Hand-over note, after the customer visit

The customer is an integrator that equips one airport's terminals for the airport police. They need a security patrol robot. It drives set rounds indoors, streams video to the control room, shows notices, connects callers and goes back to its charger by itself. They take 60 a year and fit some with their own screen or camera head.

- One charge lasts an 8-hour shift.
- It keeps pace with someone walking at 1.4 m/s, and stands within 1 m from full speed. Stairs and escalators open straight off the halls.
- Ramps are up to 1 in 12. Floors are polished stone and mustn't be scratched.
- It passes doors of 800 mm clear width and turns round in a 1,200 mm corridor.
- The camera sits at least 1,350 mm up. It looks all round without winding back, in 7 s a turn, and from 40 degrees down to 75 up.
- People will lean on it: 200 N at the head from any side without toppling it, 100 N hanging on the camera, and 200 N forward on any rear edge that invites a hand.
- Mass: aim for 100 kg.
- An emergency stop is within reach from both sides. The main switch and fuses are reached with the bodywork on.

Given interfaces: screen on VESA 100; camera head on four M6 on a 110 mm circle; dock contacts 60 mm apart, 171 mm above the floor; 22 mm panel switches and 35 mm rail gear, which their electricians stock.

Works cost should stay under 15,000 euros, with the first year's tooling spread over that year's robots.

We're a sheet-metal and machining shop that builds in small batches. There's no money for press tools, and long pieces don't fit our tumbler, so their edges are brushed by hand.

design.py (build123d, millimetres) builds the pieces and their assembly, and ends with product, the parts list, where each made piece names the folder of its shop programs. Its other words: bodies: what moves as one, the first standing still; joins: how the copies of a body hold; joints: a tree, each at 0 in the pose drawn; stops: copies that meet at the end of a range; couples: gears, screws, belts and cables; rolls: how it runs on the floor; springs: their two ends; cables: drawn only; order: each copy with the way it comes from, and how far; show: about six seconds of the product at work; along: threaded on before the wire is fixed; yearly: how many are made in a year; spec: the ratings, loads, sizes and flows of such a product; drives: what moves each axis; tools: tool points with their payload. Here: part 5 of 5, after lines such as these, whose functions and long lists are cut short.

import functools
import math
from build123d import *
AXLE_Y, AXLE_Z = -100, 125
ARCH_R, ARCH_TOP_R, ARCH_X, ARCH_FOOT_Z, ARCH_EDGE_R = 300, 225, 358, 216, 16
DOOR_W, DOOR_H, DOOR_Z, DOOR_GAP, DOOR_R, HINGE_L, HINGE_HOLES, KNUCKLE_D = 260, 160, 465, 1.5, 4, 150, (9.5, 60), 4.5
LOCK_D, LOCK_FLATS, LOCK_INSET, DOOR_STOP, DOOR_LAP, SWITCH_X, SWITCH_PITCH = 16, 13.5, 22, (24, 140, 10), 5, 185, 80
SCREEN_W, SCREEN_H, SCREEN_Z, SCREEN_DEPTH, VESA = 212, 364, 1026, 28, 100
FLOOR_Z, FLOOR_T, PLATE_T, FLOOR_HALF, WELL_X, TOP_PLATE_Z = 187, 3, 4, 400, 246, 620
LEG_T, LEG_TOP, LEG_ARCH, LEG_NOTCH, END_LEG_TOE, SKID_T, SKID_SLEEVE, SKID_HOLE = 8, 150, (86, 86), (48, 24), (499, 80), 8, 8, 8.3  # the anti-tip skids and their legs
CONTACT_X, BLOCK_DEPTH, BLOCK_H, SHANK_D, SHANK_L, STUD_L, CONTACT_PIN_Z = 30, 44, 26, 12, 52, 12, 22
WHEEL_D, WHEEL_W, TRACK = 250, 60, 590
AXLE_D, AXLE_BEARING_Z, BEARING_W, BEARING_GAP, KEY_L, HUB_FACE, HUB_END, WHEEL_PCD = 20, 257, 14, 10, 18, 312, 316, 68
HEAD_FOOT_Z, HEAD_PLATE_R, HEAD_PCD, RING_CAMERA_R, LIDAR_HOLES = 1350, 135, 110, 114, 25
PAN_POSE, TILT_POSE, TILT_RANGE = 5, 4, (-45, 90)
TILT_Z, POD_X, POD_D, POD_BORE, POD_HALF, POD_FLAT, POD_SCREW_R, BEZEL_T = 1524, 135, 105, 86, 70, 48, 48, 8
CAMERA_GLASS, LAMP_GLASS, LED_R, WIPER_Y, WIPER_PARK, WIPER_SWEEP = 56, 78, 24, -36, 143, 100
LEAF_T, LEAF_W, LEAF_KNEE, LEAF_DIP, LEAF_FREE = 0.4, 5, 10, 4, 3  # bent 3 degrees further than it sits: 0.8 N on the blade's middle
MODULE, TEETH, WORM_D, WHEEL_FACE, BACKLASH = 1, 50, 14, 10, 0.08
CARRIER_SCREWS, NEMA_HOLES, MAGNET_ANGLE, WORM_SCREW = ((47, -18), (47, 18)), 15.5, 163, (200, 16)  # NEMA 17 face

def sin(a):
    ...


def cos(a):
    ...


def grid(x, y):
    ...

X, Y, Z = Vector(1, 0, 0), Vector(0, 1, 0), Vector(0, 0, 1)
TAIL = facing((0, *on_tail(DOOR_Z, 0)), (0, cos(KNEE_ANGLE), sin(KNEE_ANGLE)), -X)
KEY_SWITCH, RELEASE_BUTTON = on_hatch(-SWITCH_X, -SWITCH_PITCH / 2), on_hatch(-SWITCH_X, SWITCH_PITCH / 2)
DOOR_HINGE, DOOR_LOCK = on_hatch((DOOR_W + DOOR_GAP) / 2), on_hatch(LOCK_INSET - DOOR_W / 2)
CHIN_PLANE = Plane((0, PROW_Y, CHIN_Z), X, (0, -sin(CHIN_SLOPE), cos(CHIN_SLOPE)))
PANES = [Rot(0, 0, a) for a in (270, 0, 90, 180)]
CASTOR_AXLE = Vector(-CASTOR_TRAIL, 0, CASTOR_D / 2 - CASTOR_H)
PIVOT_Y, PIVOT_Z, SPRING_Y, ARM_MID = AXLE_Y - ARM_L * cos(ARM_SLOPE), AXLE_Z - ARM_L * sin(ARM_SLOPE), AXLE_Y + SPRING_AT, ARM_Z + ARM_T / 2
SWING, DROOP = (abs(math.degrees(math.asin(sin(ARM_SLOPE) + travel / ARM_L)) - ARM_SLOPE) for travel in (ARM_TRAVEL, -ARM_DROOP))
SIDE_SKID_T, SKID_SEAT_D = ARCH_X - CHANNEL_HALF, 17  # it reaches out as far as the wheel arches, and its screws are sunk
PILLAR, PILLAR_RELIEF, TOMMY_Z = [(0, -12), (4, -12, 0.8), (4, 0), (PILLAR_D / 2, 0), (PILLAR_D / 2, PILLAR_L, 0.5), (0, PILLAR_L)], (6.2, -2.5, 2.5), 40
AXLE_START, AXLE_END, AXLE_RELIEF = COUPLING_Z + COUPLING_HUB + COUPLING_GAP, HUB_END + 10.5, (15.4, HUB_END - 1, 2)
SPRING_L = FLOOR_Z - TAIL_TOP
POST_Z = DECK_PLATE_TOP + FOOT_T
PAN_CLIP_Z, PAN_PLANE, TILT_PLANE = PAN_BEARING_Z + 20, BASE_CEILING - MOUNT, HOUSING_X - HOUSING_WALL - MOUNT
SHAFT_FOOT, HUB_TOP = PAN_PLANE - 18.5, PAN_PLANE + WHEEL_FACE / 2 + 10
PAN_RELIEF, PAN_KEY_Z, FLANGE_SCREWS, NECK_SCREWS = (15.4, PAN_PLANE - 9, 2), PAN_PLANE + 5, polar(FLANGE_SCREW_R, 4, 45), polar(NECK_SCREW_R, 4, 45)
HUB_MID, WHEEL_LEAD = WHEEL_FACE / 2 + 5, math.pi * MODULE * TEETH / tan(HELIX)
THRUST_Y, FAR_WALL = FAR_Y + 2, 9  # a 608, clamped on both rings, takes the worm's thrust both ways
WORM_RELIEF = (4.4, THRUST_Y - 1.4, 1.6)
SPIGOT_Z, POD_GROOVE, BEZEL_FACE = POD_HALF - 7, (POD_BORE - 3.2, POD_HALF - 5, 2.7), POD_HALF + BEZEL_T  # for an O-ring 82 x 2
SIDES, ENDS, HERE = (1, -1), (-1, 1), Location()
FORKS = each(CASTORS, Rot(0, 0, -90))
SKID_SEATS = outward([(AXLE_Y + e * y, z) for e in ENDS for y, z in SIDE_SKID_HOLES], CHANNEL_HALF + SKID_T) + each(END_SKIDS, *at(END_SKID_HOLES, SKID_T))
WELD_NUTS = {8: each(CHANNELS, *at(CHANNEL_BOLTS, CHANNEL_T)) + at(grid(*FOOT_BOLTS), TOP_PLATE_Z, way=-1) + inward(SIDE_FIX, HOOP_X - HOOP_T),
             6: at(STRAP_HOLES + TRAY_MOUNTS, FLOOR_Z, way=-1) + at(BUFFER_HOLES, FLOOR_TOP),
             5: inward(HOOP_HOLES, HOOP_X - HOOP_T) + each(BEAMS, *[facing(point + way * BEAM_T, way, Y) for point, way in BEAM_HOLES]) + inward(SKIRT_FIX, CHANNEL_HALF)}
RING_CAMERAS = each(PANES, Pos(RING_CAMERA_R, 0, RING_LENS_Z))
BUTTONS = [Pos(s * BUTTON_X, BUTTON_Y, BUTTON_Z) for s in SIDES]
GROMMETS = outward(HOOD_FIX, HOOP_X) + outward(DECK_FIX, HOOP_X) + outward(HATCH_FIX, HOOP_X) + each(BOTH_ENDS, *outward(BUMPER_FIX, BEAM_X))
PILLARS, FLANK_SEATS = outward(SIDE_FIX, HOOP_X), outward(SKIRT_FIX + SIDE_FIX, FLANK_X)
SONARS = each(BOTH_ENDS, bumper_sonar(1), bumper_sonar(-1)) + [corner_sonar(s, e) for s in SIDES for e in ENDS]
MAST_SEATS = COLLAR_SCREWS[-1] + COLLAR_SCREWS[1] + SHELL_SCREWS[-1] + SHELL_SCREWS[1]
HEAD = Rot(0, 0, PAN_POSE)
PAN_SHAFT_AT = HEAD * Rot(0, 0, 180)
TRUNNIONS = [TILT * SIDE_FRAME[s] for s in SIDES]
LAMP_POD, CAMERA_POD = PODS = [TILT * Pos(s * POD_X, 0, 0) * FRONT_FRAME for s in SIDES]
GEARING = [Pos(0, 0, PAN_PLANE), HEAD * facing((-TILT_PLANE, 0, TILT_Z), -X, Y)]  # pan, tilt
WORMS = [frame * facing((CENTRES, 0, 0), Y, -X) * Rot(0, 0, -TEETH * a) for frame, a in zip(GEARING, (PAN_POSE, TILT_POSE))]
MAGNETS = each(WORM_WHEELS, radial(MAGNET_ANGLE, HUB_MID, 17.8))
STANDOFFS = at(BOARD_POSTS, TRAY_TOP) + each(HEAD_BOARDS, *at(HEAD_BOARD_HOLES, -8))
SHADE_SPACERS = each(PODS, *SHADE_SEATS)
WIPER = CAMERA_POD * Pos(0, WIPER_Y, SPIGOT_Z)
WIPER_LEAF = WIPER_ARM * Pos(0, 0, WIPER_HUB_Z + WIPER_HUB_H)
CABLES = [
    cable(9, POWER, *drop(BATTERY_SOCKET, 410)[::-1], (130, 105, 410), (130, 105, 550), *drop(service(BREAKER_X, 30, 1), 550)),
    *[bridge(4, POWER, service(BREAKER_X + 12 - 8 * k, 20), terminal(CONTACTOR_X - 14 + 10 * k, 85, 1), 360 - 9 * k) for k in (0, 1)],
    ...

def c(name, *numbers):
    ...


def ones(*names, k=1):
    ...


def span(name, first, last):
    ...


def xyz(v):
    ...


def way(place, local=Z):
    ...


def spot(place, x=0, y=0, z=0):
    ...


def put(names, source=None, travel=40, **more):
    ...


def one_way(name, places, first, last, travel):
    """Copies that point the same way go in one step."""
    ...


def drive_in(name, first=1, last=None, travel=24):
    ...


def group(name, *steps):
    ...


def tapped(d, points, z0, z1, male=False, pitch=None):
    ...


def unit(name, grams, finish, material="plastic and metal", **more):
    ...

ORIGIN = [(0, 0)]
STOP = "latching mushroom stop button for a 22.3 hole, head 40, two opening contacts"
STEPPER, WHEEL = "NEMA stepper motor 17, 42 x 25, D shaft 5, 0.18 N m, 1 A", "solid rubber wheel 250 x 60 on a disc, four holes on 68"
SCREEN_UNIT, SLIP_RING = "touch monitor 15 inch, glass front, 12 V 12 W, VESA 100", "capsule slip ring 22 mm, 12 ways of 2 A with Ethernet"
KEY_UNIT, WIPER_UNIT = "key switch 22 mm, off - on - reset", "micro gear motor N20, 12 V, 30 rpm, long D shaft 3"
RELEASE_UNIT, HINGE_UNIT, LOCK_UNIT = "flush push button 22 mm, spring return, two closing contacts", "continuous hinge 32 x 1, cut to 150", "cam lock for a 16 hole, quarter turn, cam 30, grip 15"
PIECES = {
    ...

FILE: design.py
    "Lidar": unit("safety laser scanner 270 degrees, 20 m, protective field to 3 m on two outputs, 12 V 8 W, Ethernet", 750, "#0e0e10 plastic", threads=tapped(4, grid(LIDAR_HOLES, LIDAR_HOLES), POST_Z, POST_Z + 10)),

    "Screen": unit(SCREEN_UNIT, 1500, "#0e0e10 plastic", threads=tapped(4, grid(VESA / 2, VESA / 2), -SCREEN_DEPTH, 10 - SCREEN_DEPTH)),
    "Screen panel": unit(SCREEN_UNIT, 300, "#c5d9e4 plastic", "glass"),
    "Speaker": unit("speaker 64 mm, 4 ohm 5 W", 110, "black paint", "steel"),
    "Microphone": unit("electret microphone in a 16 mm panel holder", 3, "#1a1b1d plastic", "ABS"),
    "Ring camera": unit("network camera, 110 degree lens, PoE 2 W", 70, "#17181a plastic", threads=tapped(3, [(0, -12), (0, 12)], 22, 14)),
    "Stop button": unit(STOP, 14, "black plastic", "pa6", threads=tapped(22, ORIGIN, -13, -0.5, True, 1.5)), "Stop button head": unit(STOP, 14, "#b3201c plastic", "pa6"),
    "Stop button nut": unit(STOP, 4, "grey plastic", "pa6", threads=tapped(22, ORIGIN, -9, -3, pitch=1.5)), "Stop contacts": unit(STOP, 28, "grey plastic", "pa6"),
    "Key switch": unit(KEY_UNIT, 60, "chrome", "zinc", threads=tapped(22, ORIGIN, -14, -0.5, True, 1)), "Key switch nut": unit(KEY_UNIT, 6, "zinc steel", "steel", threads=tapped(22, ORIGIN, -9.15, -4.15, pitch=1)),
    "Release button": unit(RELEASE_UNIT, 45, "chrome", "zinc", threads=tapped(22, ORIGIN, -14, -0.5, True, 1)), "Release button cap": unit(RELEASE_UNIT, 2, "blue plastic", "pa6"),
    "Release button nut": unit(RELEASE_UNIT, 6, "zinc steel", "steel", threads=tapped(22, ORIGIN, -9.15, -4.15, pitch=1)),
    "Door hinge": unit(HINGE_UNIT, 28, "stainless steel", "stainless steel 304"), "Door hinge leaf": unit(HINGE_UNIT, 23, "stainless steel", "stainless steel 304"),
    "Door lock": unit(LOCK_UNIT, 11, "chrome", "zinc", threads=tapped(LOCK_D, ORIGIN, -14, -0.5, True, 1)), "Door lock nut": unit(LOCK_UNIT, 2, "zinc steel", "steel", threads=tapped(LOCK_D, ORIGIN, 0, 2.5, pitch=1)),
    "Door lock plug": unit(LOCK_UNIT, 10, "chrome", "zinc"), "Door lock cam": unit(LOCK_UNIT, 8, "zinc steel", "steel"),
    "Slip ring": unit(SLIP_RING, 25, "black plastic"), "Slip ring rotor": unit(SLIP_RING, 10, "black plastic"),
    "Stepper": unit(STEPPER, 175, "black paint", "laminated steel", threads=tapped(3, grid(NEMA_HOLES, NEMA_HOLES), 0, -4.5)), "Stepper shaft": unit(STEPPER, 4.5, "ground steel", "stainless steel 303"),
    "Hall switch": unit("Hall switch in a flat case, 5 V, with lead", 2, "black plastic", "ABS"),
    "Lamp glass": unit("front lens plate for seven LEDs, 78 mm, 25 degrees", 38, "clear", "acrylic"), "Camera glass": unit("coated glass disc 56 x 3", 18, "clear", "glass"),
    "Zoom camera": unit("zoom block camera 30x, 24 V 5 W, Ethernet", 290, "#a9cbe6 plastic", threads=[{"male": False, "d": 3, "pitch": 0.5, "from": [0, -28, z], "to": [0, -22, z]} for z in (-20, 20)]),
    "Wiper motor": unit(WIPER_UNIT, 9, "brass", "brass"), "Wiper shaft": unit(WIPER_UNIT, 1.5, "steel", "steel"),
    "Wiper blade": unit("wiper blade 39 long, rubber on a steel spine, with clip", 1, "black rubber", "rubber EPDM"),
}
for name, d, z0, z1, pitch in (("Axle", 17, HUB_END + 1, AXLE_END, 1), ("Pan shaft", 17, SHAFT_FOOT, PAN_RELIEF[1], 1), ("Charge contact", 6, -SHANK_L - STUD_L, -SHANK_L - 2.5, 1),
                               ("Worm", 6, THRUST_Y - 10, WORM_RELIEF[1], 1), ("Pillar", 8, PILLAR[0][1], PILLAR_RELIEF[1], 1.25)):
    PIECES[name]["threads"] = tapped(d, ORIGIN, z0, z1, True, pitch)

HANDS = ((1, "right"), (2, "left"))
CORNERS = ("front right", "front left", "rear right", "rear left")
BODIES = {"frame": ["Floor-1"]}
for k, hand in HANDS:
    BODIES[f"{hand} arm"] = [*ones("Swing arm", "Axle housing", "Axle circlip", "Outer spacer", "Gearmotor", k=k), *c("Pivot bush", 2 * k - 1, 2 * k), *c("Axle bearing outer", 2 * k - 1, 2 * k), *span("Motor screw", 4 * k - 3, 4 * k), f"Bump stop-{2 * k - 1}"]
    BODIES[f"{hand} wheel"] = [*ones("Axle", "Gearmotor shaft", "Coupling motor hub", "Coupling spider", "Coupling axle hub", "Motor set screw", "Axle set screw", "Inner spacer", "Wheel hub", "Axle nut", "Wheel disc", "Tyre", k=k),
                               *c("Axle key", 2 * k - 1, 2 * k), *c("Axle bearing inner", 2 * k - 1, 2 * k), *span("Wheel bolt", 4 * k - 3, 4 * k)]
    BODIES[f"{hand} stop button"] = c("Stop button head", k)
for k, corner in enumerate(CORNERS, 1):
    BODIES[f"{corner} fork"], BODIES[f"{corner} castor"] = c("Castor fork", k), c("Castor wheel", k)
for k, axis in ((1, "pan"), (2, "tilt")):
    BODIES[f"{axis} worm"] = ones("Worm", "Worm set screw", "Worm washer", "Worm nut", "Worm bearing inner", "Stepper shaft", k=k)
BODIES["head"] = [*ones("Head housing", "Neck", "Pan shaft", "Pan spacer", "Gear key", "Pan washer", "Pan nut", "Slip ring bush", "Slip ring rotor", "Gear hub", "Tolerance ring", "Worm wheel", "Magnet"),
                  *ones("Head cover front", "Head cover rear", "Camera plug"), *c("Carrier dowel", 3, 4),
                  *ones("Worm carrier", "Hall switch", "Worm bearing outer", "Bearing retainer", "Stepper", "Head board", k=2), *c("Retainer screw", 3, 4), *span("Stepper screw", 5, 8), *span("Neck screw", 1, 8), *span("Cover screw", 1, 4), *span("Cartridge screw", 1, 8),
                  *[name for k in (1, 2) for name in ones("Pan bearing inner", "Tilt carrier screw", "Stop pin", "Bearing cartridge", "Tilt bearing outer", "Tilt seal", k=k)], *c("Standoff", 7, 8), *c("Small screw", 7, 8)]
BODIES["pods"] = [*ones("Tilt sleeve", "Sleeve bush", "Wheel set screw", "Lamp bezel", "Camera bezel", "Lamp glass", "Camera glass", "Heat sink", "Thermal pad", "Illuminator board", "Camera sled", "Zoom camera", "Wiper motor"),
                  *ones("Gear hub", "Tolerance ring", "Worm wheel", "Magnet", "Gear key", k=2), *[name for k in (1, 2) for name in ones("Trunnion", "Tilt bearing inner", "Pod tube", "Pod cap", "Sunshade", k=k)],
                  *[name for k in range(1, 5) for name in ones("Cross screw", "Pod O-ring", "Pod cap screw", "Cap seal", k=k)], *[name for k in range(1, 9) for name in ones("Trunnion screw", "Shade spacer", "Shade screw", k=k)],
                  *span("Bezel screw", 1, 24), *c("Small screw", 9, 10), *c("Camera screw", 1, 2), *ones("Wiper seal", "Wiper stop"), "Stop pin-3"]
BODIES["wiper"] = ones("Wiper shaft", "Wiper hub", "Wiper arm", "Wiper screw", "Wiper blade")
BODIES["door"] = [*ones("Service door", "Door hinge leaf", "Door lock", "Door lock nut"), *[name for k in (4, 5, 6) for name in ones("Hinge screw", "Hinge washer", "Hinge nut", k=k)]]
BODIES["door lock"], BODIES["release button"] = ones("Door lock plug", "Door lock cam"), ones("Release button cap")


def hinge(name, on, moves, point, axis, **more):
    return {"name": name, "type": "hinge", "on": on, "moves": moves, "at": xyz(point), "axis": xyz(axis), **more}


JOINTS = [
    *[joint for (k, hand), s in zip(HANDS, SIDES) for joint in (
        hinge(f"{hand} swing", "frame", f"{hand} arm", (s * ARM_MID, PIVOT_Y, PIVOT_Z), X, range=[-round(DROOP, 2), round(SWING, 2)]),
        hinge(f"{hand} wheel", f"{hand} arm", f"{hand} wheel", (s * TRACK / 2, AXLE_Y, AXLE_Z), X))],
    *[joint for corner, fork in zip(CORNERS, FORKS) for joint in (
        hinge(f"{corner} swivel", "frame", f"{corner} fork", fork.position, Z), hinge(f"{corner} castor", f"{corner} fork", f"{corner} castor", spot(fork, *CASTOR_AXLE), X))],
    hinge("pan", "frame", "head", (0, 0, PAN_CLIP_Z), Z),
    hinge("tilt", "head", "pods", (0, 0, TILT_Z), way(HEAD, -X), range=[a - TILT_POSE for a in TILT_RANGE]),
    hinge("pan worm", "frame", "pan worm", WORMS[0].position, way(WORMS[0])),
    hinge("tilt worm", "head", "tilt worm", WORMS[1].position, way(WORMS[1])),
    hinge("wiper", "pods", "wiper", WIPER.position, way(WIPER, -Z), range=[0, WIPER_SWEEP]),
    *[{"name": f"{hand} stop button", "type": "slide", "on": "frame", "moves": f"{hand} stop button", "at": spot(button, z=39), "axis": [0, 0, -1], "range": [0, 5]} for (_, hand), button in zip(HANDS, BUTTONS)],
    {"name": "release button", "type": "slide", "on": "frame", "moves": "release button", "at": spot(RELEASE_BUTTON, z=8), "axis": way(RELEASE_BUTTON, -Z), "range": [0, 4]},
    hinge("door", "frame", "door", spot(DOOR_HINGE, z=KNUCKLE_D / 2), way(DOOR_HINGE, Y), range=[0, 174], after={"door lock": 90}, holds_by="hand"),
    hinge("door lock", "door", "door lock", DOOR_LOCK.position, way(DOOR_LOCK), range=[0, 90], holds_by=ones("Door lock", "Door lock plug")),
]


def joins(how, first, *others):
    return [[first, other, how] for other in others]


RAIL_UNITS = ["End bracket-1", *ones("Drive contactor", "Safety relay", "Converter 24 V", "Converter 12 V"), "End bracket-2"]
SERVICE_UNITS = ["End bracket-3", "Circuit fuse-1", *ones("Release battery", "Brake relay", "Head fuse", "Main switch"), "Circuit fuse-2", "End bracket-4"]
JOINS = [
    # MIG fillet welds and projection-welded nuts on the chassis, TIG on the mast frame; both are welded in jigs
    *joins("weld", "Floor-1", *c("Rail", 1, 2), *c("Cross tube", 1, 2), *c("Castor channel", 1, 2), *c("Bumper beam", 1, 2), *span("Pivot cheek", 1, 4), *c("Hoop", 1, 2)),
    *joins("weld", "Rail-1", *c("Upright", 1, 2), *c("Cross tube", 1, 2)), *joins("weld", "Rail-2", *c("Upright", 3, 4), *c("Cross tube", 1, 2)),
    *joins("weld", "Cross tube-3", *c("Upright", 1, 3)), *joins("weld", "Cross tube-4", *c("Upright", 2, 4)), *joins("weld", "Top plate-1", *span("Upright", 1, 4), *c("Hoop", 1, 2)),
    *joins("weld", "Top plate-1", *span("Weld nut M8", 17, 20)), *joins("weld", "Floor-1", *span("Weld nut M6", 1, 10)),
    *[join for k in (1, 2) for join in (*joins("weld", f"Castor channel-{k}", *span("Weld nut M8", 8 * k - 7, 8 * k), *c("Skirt guard", k, k + 2), *c("Sensor tab", 2 * k - 1, 2 * k)),
                                        *joins("weld", f"Hoop-{k}", *span("Weld nut M5", 6 * k - 5, 6 * k), *span("Weld nut M8", 4 * k + 17, 4 * k + 20)),
                                        *joins("weld", f"Bumper beam-{k}", *span("Weld nut M5", 4 * k + 9, 4 * k + 12)))],
    *[join for k in range(1, 5) for join in joins("weld", f"Skirt guard-{k}", *span("Weld nut M5", 3 * k + 18, 3 * k + 20))],
    *[join for k in range(1, 5) for join in joins("weld", f"Side skid leg-{k}", f"Skirt guard-{k}", f"Castor channel-{2 - k % 2}")],
    *[join for k in (1, 2) for join in joins("weld", f"End skid leg-{k}", "Floor-1", f"Castor channel-{k}", f"Bumper beam-{k}")],
    *joins("weld", "Service plate-1", *c("Upright", 2, 4)), *joins("weld", "Head plate-1", *c("Look tab", 1, 2)),
    *joins("weld", "Mast foot-1", *span("Gusset", 1, 4)), *joins("glue", "Battery strap-1", *c("Strap pad", 1, 2)),
    *[join for k in (1, 2) for join in joins("weld", f"Mast post-{k}", "Mast foot-1", *c("Gusset", 2 * k - 1, 2 * k), *span("Mast rib", 1, 3), "Screen bracket-1", "Speaker plate-1", "Head plate-1")],
    *[join for k, hand in HANDS for join in (
        *joins("press", f"Swing arm-{k}", *c("Pivot bush", 2 * k - 1, 2 * k)), *joins("press", f"Axle-{k}", *c("Axle bearing inner", 2 * k - 1, 2 * k)),
        *joins("glue", f"Skirt {hand}-1", f"Lamp housing {hand}-1", *c("Sonar", 2 * k + 3, 2 * k + 4)), [f"Lamp housing {hand}-1", f"Lamp lens {hand}-1", "glue"],
        *joins("glue", f"Bumper-{k}", f"Safety edge-{k}", *c("Sonar", 2 * k - 1, 2 * k)), ["Deck-1", f"Button cup-{k}", "glue"], ["Top plate-1", f"Antenna-{k}", "glue"], [f"Rail-{k}", f"Battery pad-{k}", "glue"],
        [f"Worm carrier-{k}", f"Hall switch-{k}", "glue"], [f"Gear hub-{k}", f"Magnet-{k}", "glue"], [f"Bumper beam-{k}", f"Edge plug-{k}", "glue"],
        *joins("press", f"Tolerance ring-{k}", f"Gear hub-{k}", f"Worm wheel-{k}"), [f"Charge contact-{k}", f"Contact pin-{k}", "press"],
        ["Head base-1", f"Carrier dowel-{k}", "press"], ["Head housing-1", f"Carrier dowel-{k + 2}", "press"],
        ["Head housing-1", f"Stop pin-{k}", "press"],
        *joins("press", f"Bearing cartridge-{k}", f"Tilt bearing outer-{k}", f"Tilt seal-{k}"),
        [f"Trunnion-{k}", f"Tilt bearing inner-{k}", "glue"])],  # releasable retaining compound (Loctite 641) in 0.03 of play; the other trunnion holds the ring against its shoulder
    *joins("clamp", "Top-hat rail-1", *RAIL_UNITS), *joins("clamp", "Top-hat rail-2", *SERVICE_UNITS),  # by their own spring clips
    # The head's covers, lid, cartridges and trunnion flanges are bedded on liquid gasket and held by their screws alone; it is not drawn
    *joins("glue", "Spoiler pylons-1", "Deck-1", "Spoiler-1"), *joins("glue", "Chin panel-1", "Collar front-1", *span("Microphone", 1, 4)), ["Collar front-1", "Apron-1", "glue"],
    *[join for k in range(1, 5) for join in joins("glue", f"Ring window-{k}", "Ring cap-1", f"Light sensor-{k}")],
    ["Hatch-1", "Door stop-1", "glue"], ["Mast post-1", "Head plug-1", "glue"], ["Head housing-1", "Camera plug-1", "glue"],
    *joins("press", "Bumper beam-1", *span("Cable bush", 1, 4)), *joins("press", "Bumper beam-2", *span("Cable bush", 5, 8)), *joins("press", "Tilt sleeve-1", "Sleeve bush-1", "Stop pin-3"),
    ["Head base-1", "Pan seal-1", "press"], *joins("press", "Slip ring bush-1", "Pan shaft-1", "Slip ring rotor-1"),
    ["Lamp bezel-1", "Lamp glass-1", "glue"], *joins("glue", "Camera bezel-1", "Camera glass-1", "Wiper motor-1"),  # screws for the motor would pierce the sealed bezel
    ["Camera bezel-1", "Wiper stop-1", "press"], ["Wiper hub-1", "Wiper shaft-1", "glue"], ["Wiper blade-1", "Wiper arm-1", "clamp"],
]


def arm_steps(k, hand, s):
    out = X * s
    first, second = (put(ones("Axle bearing outer", "Axle bearing inner", k=j), out, 75) for j in (2 * k - 1, 2 * k))
    return [group(f"{hand} motor", put(ones("Gearmotor", "Gearmotor shaft", k=k)), put(f"Coupling motor hub-{k}", out, 25), *drive_in("Motor set screw", k, k, 12), put(f"Coupling spider-{k}", out, 20)),
            group(f"{hand} axle", put(f"Axle-{k}"), first, put(ones("Inner spacer", "Outer spacer", k=k), out, 60), second,  # pressed on the bench, against the axle's collar
                  put(c("Axle key", 2 * k - 1, 2 * k), Y, 10), put(f"Coupling axle hub-{k}", -out, 25), *drive_in("Axle set screw", k, k, 12)),
            group(f"{hand} drive", put(f"Swing arm-{k}"), put(f"Pivot bush-{2 * k - 1}", -X, 15), put(f"Pivot bush-{2 * k}", X, 15), put(f"Axle housing-{k}", out, 10),
                  put(f"@{hand} axle", out, 85), put(f"Axle circlip-{k}", out, 35), put(f"@{hand} motor", -out, 50), *drive_in("Motor screw", 4 * k - 3, 4 * k, 105), put(f"Wheel hub-{k}", out, 35),
                  put(f"Axle nut-{k}", out, 15), put(f"Bump stop-{2 * k - 1}", Z, 25), put(f"Arm spring-{k}", Z, 30)),
            put(f"Bump stop-{2 * k}", -Z, 25), put(f"@{hand} drive", -Z, 170), put(c("Pivot pin", 2 * k - 1, 2 * k), -out, 62), put(c("Pin clip", 2 * k - 1, 2 * k), -Z, 18),
            put(ones("Wheel disc", "Tyre", k=k), out, 95), *drive_in("Wheel bolt", 4 * k - 3, 4 * k)]


def worm_steps(k, axis):
    along = way(WORMS[k - 1])
    back, below = -Vector(along), way(GEARING[k - 1], -Z)
    return [group(f"{axis} drive", put(f"Worm carrier-{k}"), put(ones("Worm bearing outer", "Worm bearing inner", k=k), along, 70), put(f"Bearing retainer-{k}", below, 45), *drive_in("Retainer screw", 2 * k - 1, 2 * k),
                  put(f"Hall switch-{k}", below, 35), put(f"Worm-{k}", along, 78), put(f"Worm washer-{k}", back, 15), put(f"Worm nut-{k}", back, 15),
                  put(ones("Stepper", "Stepper shaft", k=k), along, 30), *drive_in("Stepper screw", 4 * k - 3, 4 * k, 12), *drive_in("Worm set screw", k, k, 4)),
            group(f"{axis} gear", put(f"Gear hub-{k}"), put(f"Magnet-{k}", way(MAGNETS[k - 1]), 10), put(f"Tolerance ring-{k}", below, 12))]


def board_steps(name, first, last):
    up = way(STANDOFFS[first - 1])
    return [put(span("Standoff", first, last), up, 10), put(name, up, 15), *drive_in("Small screw", first, last, 10)]


AHEAD, BACK, POD_UP, HEAD_X, HEAD_Y = way(LAMP_POD), way(LAMP_POD, -Z), way(LAMP_POD, Y), Vector(way(HEAD, X)), Vector(way(HEAD, Y))


def pod_steps(k, name, inside, front):
    return [group(f"{name} insert", put(f"Pod cap-{k}"), put(f"Pod O-ring-{k + 2}", AHEAD, 10), *inside, put(c("Cap seal", 2 * k - 1, 2 * k), BACK, 5), *drive_in("Pod cap screw", 2 * k - 1, 2 * k)),
            group(f"{name} front", put(f"{name.capitalize()} bezel-1"), put(f"Pod O-ring-{k}", BACK, 10), put(f"{name.capitalize()} glass-1", AHEAD, 22), *front),
            group(f"{name} pod", put(f"Pod tube-{k}"), put(f"Trunnion-{k}", way(TRUNNIONS[k - 1], -Z), 10), *drive_in("Trunnion screw", 4 * k - 3, 4 * k, 12),
                  put(f"@{name} insert", BACK, 150), *drive_in("Bezel screw", 6 * k + 7, 6 * k + 12), put(f"@{name} front", AHEAD), *drive_in("Bezel screw", 6 * k - 5, 6 * k),
                  *one_way("Shade spacer", SHADE_SPACERS, 4 * k - 3, 4 * k, 10), put(f"Sunshade-{k}", POD_UP), *drive_in("Shade screw", 4 * k - 3, 4 * k))]


def with_nuts(name, sheet, *nuts):
    """nuts: thread, first copy and last copy."""
    return group(name, put(sheet), *[step for d, first, last in nuts for step in one_way(f"Weld nut M{d}", WELD_NUTS[d], first, last, 10)])


def limited(name, seats, first, last, sunk=0):
    return [*one_way(f"{name} limiter", seats, first, last, 10 + sunk), *drive_in(f"{name} screw", first, last, 24 + sunk)]


def grommets(first, last):
    return [put(f"Panel grommet-{k}", way(GROMMETS[k - 1], -Z), 15) for k in range(first, last + 1)]


def sonars(*numbers):
    return [put(f"Sonar-{k}", way(SONARS[k - 1], -Z), 15) for k in numbers]


ORDER = [
    put("Floor-1"), put(span("Weld nut M6", 1, 8), -Z), put(span("Weld nut M6", 9, 10), Z), with_nuts("top", "Top plate-1", (8, 17, 20)),
    *[step for k in (1, 2) for step in (with_nuts(f"channel {k}", f"Castor channel-{k}", (8, 8 * k - 7, 8 * k)), with_nuts(f"beam {k}", f"Bumper beam-{k}", (5, 4 * k + 9, 4 * k + 12)),
                                        with_nuts(f"hoop {k}", f"Hoop-{k}", (5, 6 * k - 5, 6 * k), (8, 4 * k + 17, 4 * k + 20)), put(f"@channel {k}", -Z),
                                        put(f"End skid leg-{k}", -Z, 70), put(f"@beam {k}", Y * ENDS[k - 1], 100))],
    *[step for k, s in enumerate((1, 1, -1, -1), 1) for step in (with_nuts(f"guard {k}", f"Skirt guard-{k}", (5, 3 * k + 18, 3 * k + 20)), put(f"@guard {k}", X * s))], put(span("Sensor tab", 1, 4), -Z),
    put(span("Side skid leg", 1, 4), -Z, 50), put(span("Pivot cheek", 1, 4), -Z), put(c("Rail", 1, 2), Z), put(c("Cross tube", 1, 2), Z), put(span("Upright", 1, 4), Z),
    put(c("Cross tube", 3, 4), Z), put("Service plate-1", Y), put("@top", Z), put("@hoop 1", X), put("@hoop 2", -X), put(span("Cable bush", 1, 4), Y, 8), put(span("Cable bush", 5, 8), -Y, 8),
    put([*c("Side skid", 1, 2), "End skid-2"], X, 15), put([*c("Side skid", 3, 4), "End skid-1"], -X, 15), *limited("Skid", SKID_SEATS, 1, len(SKID_SEATS), SIDE_SKID_T - SKID_T),
    *[put(ones("Castor plate", "Castor fork", "Castor wheel", k=k), -Z, 60) for k in range(1, 5)], *drive_in("Castor bolt", travel=15), put(span("Drop sensor", 1, 4), -Z),
    put(span("Sensor nut", 1, 4), Z, 30), put("Edge plug-1", -Y, 10), put("Edge plug-2", Y, 10),
    group("charger", put("Contact block-1"), put(c("Charge contact", 1, 2), Y, 70), put(c("Contact pin", 1, 2), Z, 30)), put("@charger", Y), put("Depth camera-1", -Y), *drive_in("Nose screw", travel=14),
    *[put(c(f"Contact {name}", 1, 2), -Y, 14) for name in ("lug", "washer", "nut")],
    *[step for (k, hand), s in zip(HANDS, SIDES) for step in arm_steps(k, hand, s)],
    put(c("Motor driver", 1, 2) + ["Inertial sensor-1"], Z), *drive_in("Case screw", 1, 4), *drive_in("Case screw", 5, 6, 60), put("Battery pad-1", -X, 10), put("Battery pad-2", X, 10),
    group("electronics", put("Tray-1"), put("Computer-1", Z), put("Top-hat rail-1", Z), *drive_in("Case screw", 7, 12), *board_steps("Power board-1", 1, 4),
          *[put(name, X, 230) for name in RAIL_UNITS], put(c("Fan", 1, 2), Y), *drive_in("Fan screw", travel=35)),
    put(span("Tray mount", 1, 4), Z), put("@electronics", path=[[0, 0, 15], [0, 420, 0]]), *drive_in("Tray screw", travel=150),
    group("service rail", put("Top-hat rail-2"), *[put(name, -X, 230) for name in SERVICE_UNITS]), put("@service rail", Y, 120), *drive_in("Case screw", 15, 16, 100),
    put(["Router-1", *c("Antenna", 1, 2)], Z), *drive_in("Case screw", 13, 14),
    group("mast frame", put("Mast foot-1"), put(c("Mast post", 1, 2), Z), put(span("Gusset", 1, 4), Z, 70), put("Mast rib-1", Z, 620), put("Mast rib-2", Z, 550), put("Screen bracket-1", -Y), put("Speaker plate-1", Y),
          put("Mast rib-3", Z, 150), put("Head plate-1", Z), put(c("Look tab", 1, 2), -Z, 10), put(c("Look sensor", 1, 2), -Z), *drive_in("Look screw"), put("Head plug-1", -X, 10),
          put("Lidar-1", Z), *drive_in("Lidar screw"), put(c("Speaker", 1, 2), Y), *drive_in("Speaker screw"),
          *[put(f"Ring camera-{k}", way(place, X)) for k, place in enumerate(RING_CAMERAS, 1)], *drive_in("Ring camera screw")),
    put("@mast frame", Z), *drive_in("Mast bolt"),
    group("ring", put("Ring cap-1"), *[put(f"{name}-{k}", way(pane, X), 15) for name in ("Ring window", "Light sensor") for k, pane in enumerate(PANES, 1)]),
    put("@ring", Z, 115), *drive_in("Cap screw", 1, 2, 150), *drive_in("Cap screw", 3, 4, 150),
    *worm_steps(1, "pan"), *worm_steps(2, "tilt"),
    *pod_steps(1, "lamp", [put("Heat sink-1", AHEAD), put("Thermal pad-1", AHEAD), put("Illuminator board-1", AHEAD), *drive_in("Small screw", 9, 10)], []),
    group("wiper", put("Wiper arm-1"), put("Wiper blade-1", way(WIPER_LEAF * Rot(0, LEAF_DIP, 0), X), 8)),
    *pod_steps(2, "camera", [put("Camera sled-1", AHEAD), put("Zoom camera-1", POD_UP), *drive_in("Camera screw")],
               [put("Wiper stop-1", AHEAD, 8), put("Wiper seal-1", BACK, 5), put(ones("Wiper motor", "Wiper shaft"), BACK, 30), put("Wiper hub-1", AHEAD, 10), put("@wiper", AHEAD, 10), *drive_in("Wiper screw", travel=8)]),
    *[group(f"{hand} cartridge", put(f"Bearing cartridge-{k}"), put(ones("Tilt bearing outer", "Tilt bearing inner", k=k), HEAD_X * s, 20), put(f"Tilt seal-{k}", HEAD_X * s, 10)) for (k, hand), s in zip(HANDS, SIDES)],
    group("rear cover", put("Head cover rear-1"), *board_steps("Head board-2", 7, 8)),
    group("upper head", put("Head housing-1"), put("Neck-1", -Z), put("Pan shaft-1", -Z), *drive_in("Neck screw"), put("Gear key-1", way(PAN_SHAFT_AT, X), 10), put("Camera plug-1", Z, 10), put(c("Stop pin", 1, 2), HEAD_X),
          put("@left cartridge", -HEAD_X, 25), *drive_in("Cartridge screw", 5, 8), put("@tilt drive", HEAD_Y, 60), put(c("Carrier dowel", 3, 4), -HEAD_X, 20), *drive_in("Tilt carrier screw"), put("@camera pod", -HEAD_X, 80),
          put("@tilt gear", HEAD_X, 60), put("Gear key-2", HEAD_X, 55), *drive_in("Wheel set screw", travel=12), put("Worm wheel-2", HEAD_X, 60, lead=WHEEL_LEAD, at=spot(GEARING[1])), put("Tilt sleeve-1", HEAD_X, 125),
          put("Sleeve bush-1", way(LAMP_POD, -Y), 12), put("@right cartridge", HEAD_X, 25), *drive_in("Cartridge screw", 1, 4),
          put("@lamp pod", HEAD_X, 80), *drive_in("Cross screw"), put("Stop pin-3", AHEAD)),
    group("lid", put("Base lid-1"), *board_steps("Head board-1", 5, 6), put(ones("Slip ring", "Slip ring rotor"), -Z), *drive_in("Slip ring screw")),
    group("pan-tilt head", put("Head base-1"), *[put(ones("Pan bearing outer", "Pan bearing inner", k=k), Z) for k in (1, 2)], put("Pan circlip-1", Z, 15), put("Pan seal-1", Z, 12),
          put("@pan drive", -Z, 55), put(c("Carrier dowel", 1, 2), Z, 20), *drive_in("Pan carrier screw"), put("@upper head", Z, 80), put("Pan spacer-1", -Z, 60), put("@pan gear", -Z, 45),
          put("Worm wheel-1", -Z, 45, lead=WHEEL_LEAD, at=spot(GEARING[0])), put("Pan washer-1", -Z, 25), put("Pan nut-1", -Z, 25), put("Slip ring bush-1", -Z, 20), put("@lid", -Z), *drive_in("Lid screw"),
          put("Head cover front-1", -HEAD_Y), put("@rear cover", HEAD_Y), *drive_in("Cover screw")),  # last, when the slip ring's and the pods' leads are plugged in
    put("@pan-tilt head", Z, 60), *drive_in("Head bolt", 1, 2, 136), *drive_in("Head bolt", 3, 4, 136),
    group("deck", put("Deck-1"), *grommets(5, 8), put(c("Button cup", 1, 2), Z), put("Spoiler pylons-1", Z), put("Spoiler-1", Z),
          *[step for k in (1, 2) for step in (put(ones("Stop button", "Stop button head", k=k), Z, 55), put(f"Stop button nut-{k}", -Z, 15), put(f"Stop contacts-{k}", -Z, 15))]),
    put("@deck", path=[[0, 0, 45], [0, 520, 0]]), *drive_in("Panel screw", 5, 8),
    group("chin", put("Collar front-1"), put("Apron-1", -Y, 130), put("Chin panel-1", path=[xyz(CHIN_PLANE.z_dir * 3), xyz(CHIN_PLANE.y_dir * -60)]), put(span("Microphone", 1, 4), CHIN_PLANE.z_dir, 15)),
    put("@chin", path=[[0, 0, 70], [0, -220, 0]]), put("Collar rear-1", path=[[0, 0, 50], [0, 160, 0]]), *limited("Mast", MAST_SEATS, 1, 4),
    put("Mast shell front-1", -Y, 180), put(ones("Screen", "Screen panel"), -Y), *drive_in("Screen screw"), put("Mast shell rear-1", Y, 150), *limited("Mast", MAST_SEATS, 5, 12),
    *[step for k, e in ((1, -1), (2, 1)) for step in (group(f"bumper {k}", put(f"Bumper-{k}"), *grommets(4 * k + 9, 4 * k + 12), *sonars(2 * k - 1, 2 * k), put(f"Safety edge-{k}", Y * e)), put(f"@bumper {k}", Y * e, 110))],
    group("strap", put("Battery strap-1"), put(c("Strap pad", 1, 2), -Z, 180)),
    put("Battery-1", path=[[0, 0, 45], [0, -520, 0]]), put("@strap", path=[[0, 0, 190], [0, -520, 0]]), put(span("Strap screw", 1, 4), path=[[0, 0, 190], [0, -520, 0]]),
    group("hood", put("Hood-1"), *grommets(1, 4)), put("@hood", (0, -cos(20), sin(20)), 260),
    group("hatch", put("Hatch-1"), *grommets(9, 12), put("Key switch-1", way(KEY_SWITCH), 50), put("Key switch nut-1", way(KEY_SWITCH, -Z)),
          put(ones("Release button", "Release button cap"), way(RELEASE_BUTTON), 50), put("Release button nut-1", way(RELEASE_BUTTON, -Z), 45),
          put("Door stop-1", way(TAIL, -Z), 10), put("Service door-1", way(TAIL), 20), put(ones("Door hinge", "Door hinge leaf"), way(DOOR_HINGE), 10), *drive_in("Hinge screw"),
          *[put(span(f"Hinge {name}", 1, 6), way(DOOR_HINGE, -Z), 10) for name in ("washer", "nut")],
          put(ones("Door lock", "Door lock plug"), way(DOOR_LOCK), 20), put("Door lock nut-1", way(DOOR_LOCK, -Z), 12), put("Door lock cam-1", way(DOOR_LOCK, -Z), 10)),
    put("@hatch", Y, 180),
    *drive_in("Panel screw", 1, 4), *drive_in("Panel screw", 9), put(span("Pillar", 1, 4), X), put(span("Pillar", 5, 8), -X),
    *[step for (k, hand), s in zip(HANDS, SIDES) for step in (
        group(f"{hand} lamp", put(f"Lamp housing {hand}-1"), put(f"Lamp lens {hand}-1", (s * 0.5, -0.86603, 0), 15), put(f"Lamp board-{k}", Y, 15), *drive_in("Lamp screw", 2 * k - 1, 2 * k, 10)),
        group(f"{hand} skirt", put(f"Skirt {hand}-1"), *sonars(2 * k + 3, 2 * k + 4), put(f"@{hand} lamp", Z, 80)), put(f"@{hand} skirt", X * s, 110), put(f"Side panel {hand}-1", X * s, 90))],
    *limited("Flank", FLANK_SEATS, 1, len(FLANK_SEATS)),
]

product = {
    "name": "Airport police patrol robot",
    "yearly": 60,
    "pieces": PIECES,
    "bodies": BODIES,
    "joins": JOINS,
    "joints": JOINTS,
    "stops": [stop for k, hand in HANDS for stop in ({"joint": f"{hand} swing", "at": -round(DROOP, 2), "between": [f"Swing arm-{k}", f"Pivot pin-{2 * k}"]},
                                                     {"joint": f"{hand} swing", "at": round(SWING, 2), "between": c("Bump stop", 2 * k - 1, 2 * k)})],
    "couples": [{"follows": f"{axis} worm", "drive": axis, "ratio": -TEETH, "between": ones("Worm", "Worm wheel", k=k)} for k, axis in ((1, "pan"), (2, "tilt"))],
    "springs": [{"copy": f"Arm spring-{k}", "from": [f"{hand} arm", [s * ARM_MID, SPRING_Y, FLOOR_Z - SPRING_L]], "to": ["frame", [s * ARM_MID, SPRING_Y, FLOOR_Z]]} for (k, hand), s in zip(HANDS, SIDES)],
    "drives": [*[{"joint": f"{hand} wheel", "by": ones("Gearmotor", "Gearmotor shaft", k=k), "rated": 10, "peak": 25, "speed": 732, "brake": True} for k, hand in HANDS],
               {"joint": "pan", "by": ones("Stepper", "Stepper shaft"), "rated": 2, "peak": 3, "speed": 60},
               {"joint": "tilt", "by": ones("Stepper", "Stepper shaft", k=2), "rated": 2, "peak": 3, "speed": 40},
               {"joint": "wiper", "by": ones("Wiper motor", "Wiper shaft"), "rated": 0.1, "peak": 0.2, "speed": 180}],
    "tools": [{"on": "Camera bezel-1", "at": spot(CAMERA_POD, z=BEZEL_FACE), "payload_kg": 0}],  # the head carries nothing but its own camera and lamp
    "rolls": {"along": [0, -1, 0], "wheels": [*[[f"{hand} wheel", f"Tyre-{k}"] for k, hand in HANDS], *[[f"{corner} castor", f"Castor wheel-{k}"] for k, corner in enumerate(CORNERS, 1)]]},
    "cables": CABLES,
    "order": ORDER,
    "show": [{"move": {"roll": 600, "pan": -50}, "seconds": 2}, {"move": {"pan": 60, "tilt": -35}, "seconds": 1.5}, {"light": True, "seconds": 0.3}, {"move": {"tilt": 45, "wiper": WIPER_SWEEP}, "seconds": 1.2},
             {"move": {"roll": 0, "pan": 0, "tilt": 0, "wiper": 0}, "seconds": 2}],
    "spec": {"grams": 100000,
             "size": [2 * ARCH_X, None, 1600], "volts": 48, "watts": 170, "run_hours": 8, "mates": [["Screen bracket-1", "VESA 100"], ["Base lid-1", "PCD 110"]],
             "loads": [{"on": "Head housing-1", "newtons": 200, "way": [0, 1, 0]}, {"on": "Pod tube-2", "newtons": 100, "way": [0, 0, -1]}, {"on": "Spoiler-1", "newtons": 200, "way": [0, -1, 0]}]},  # a passer-by's hand
}
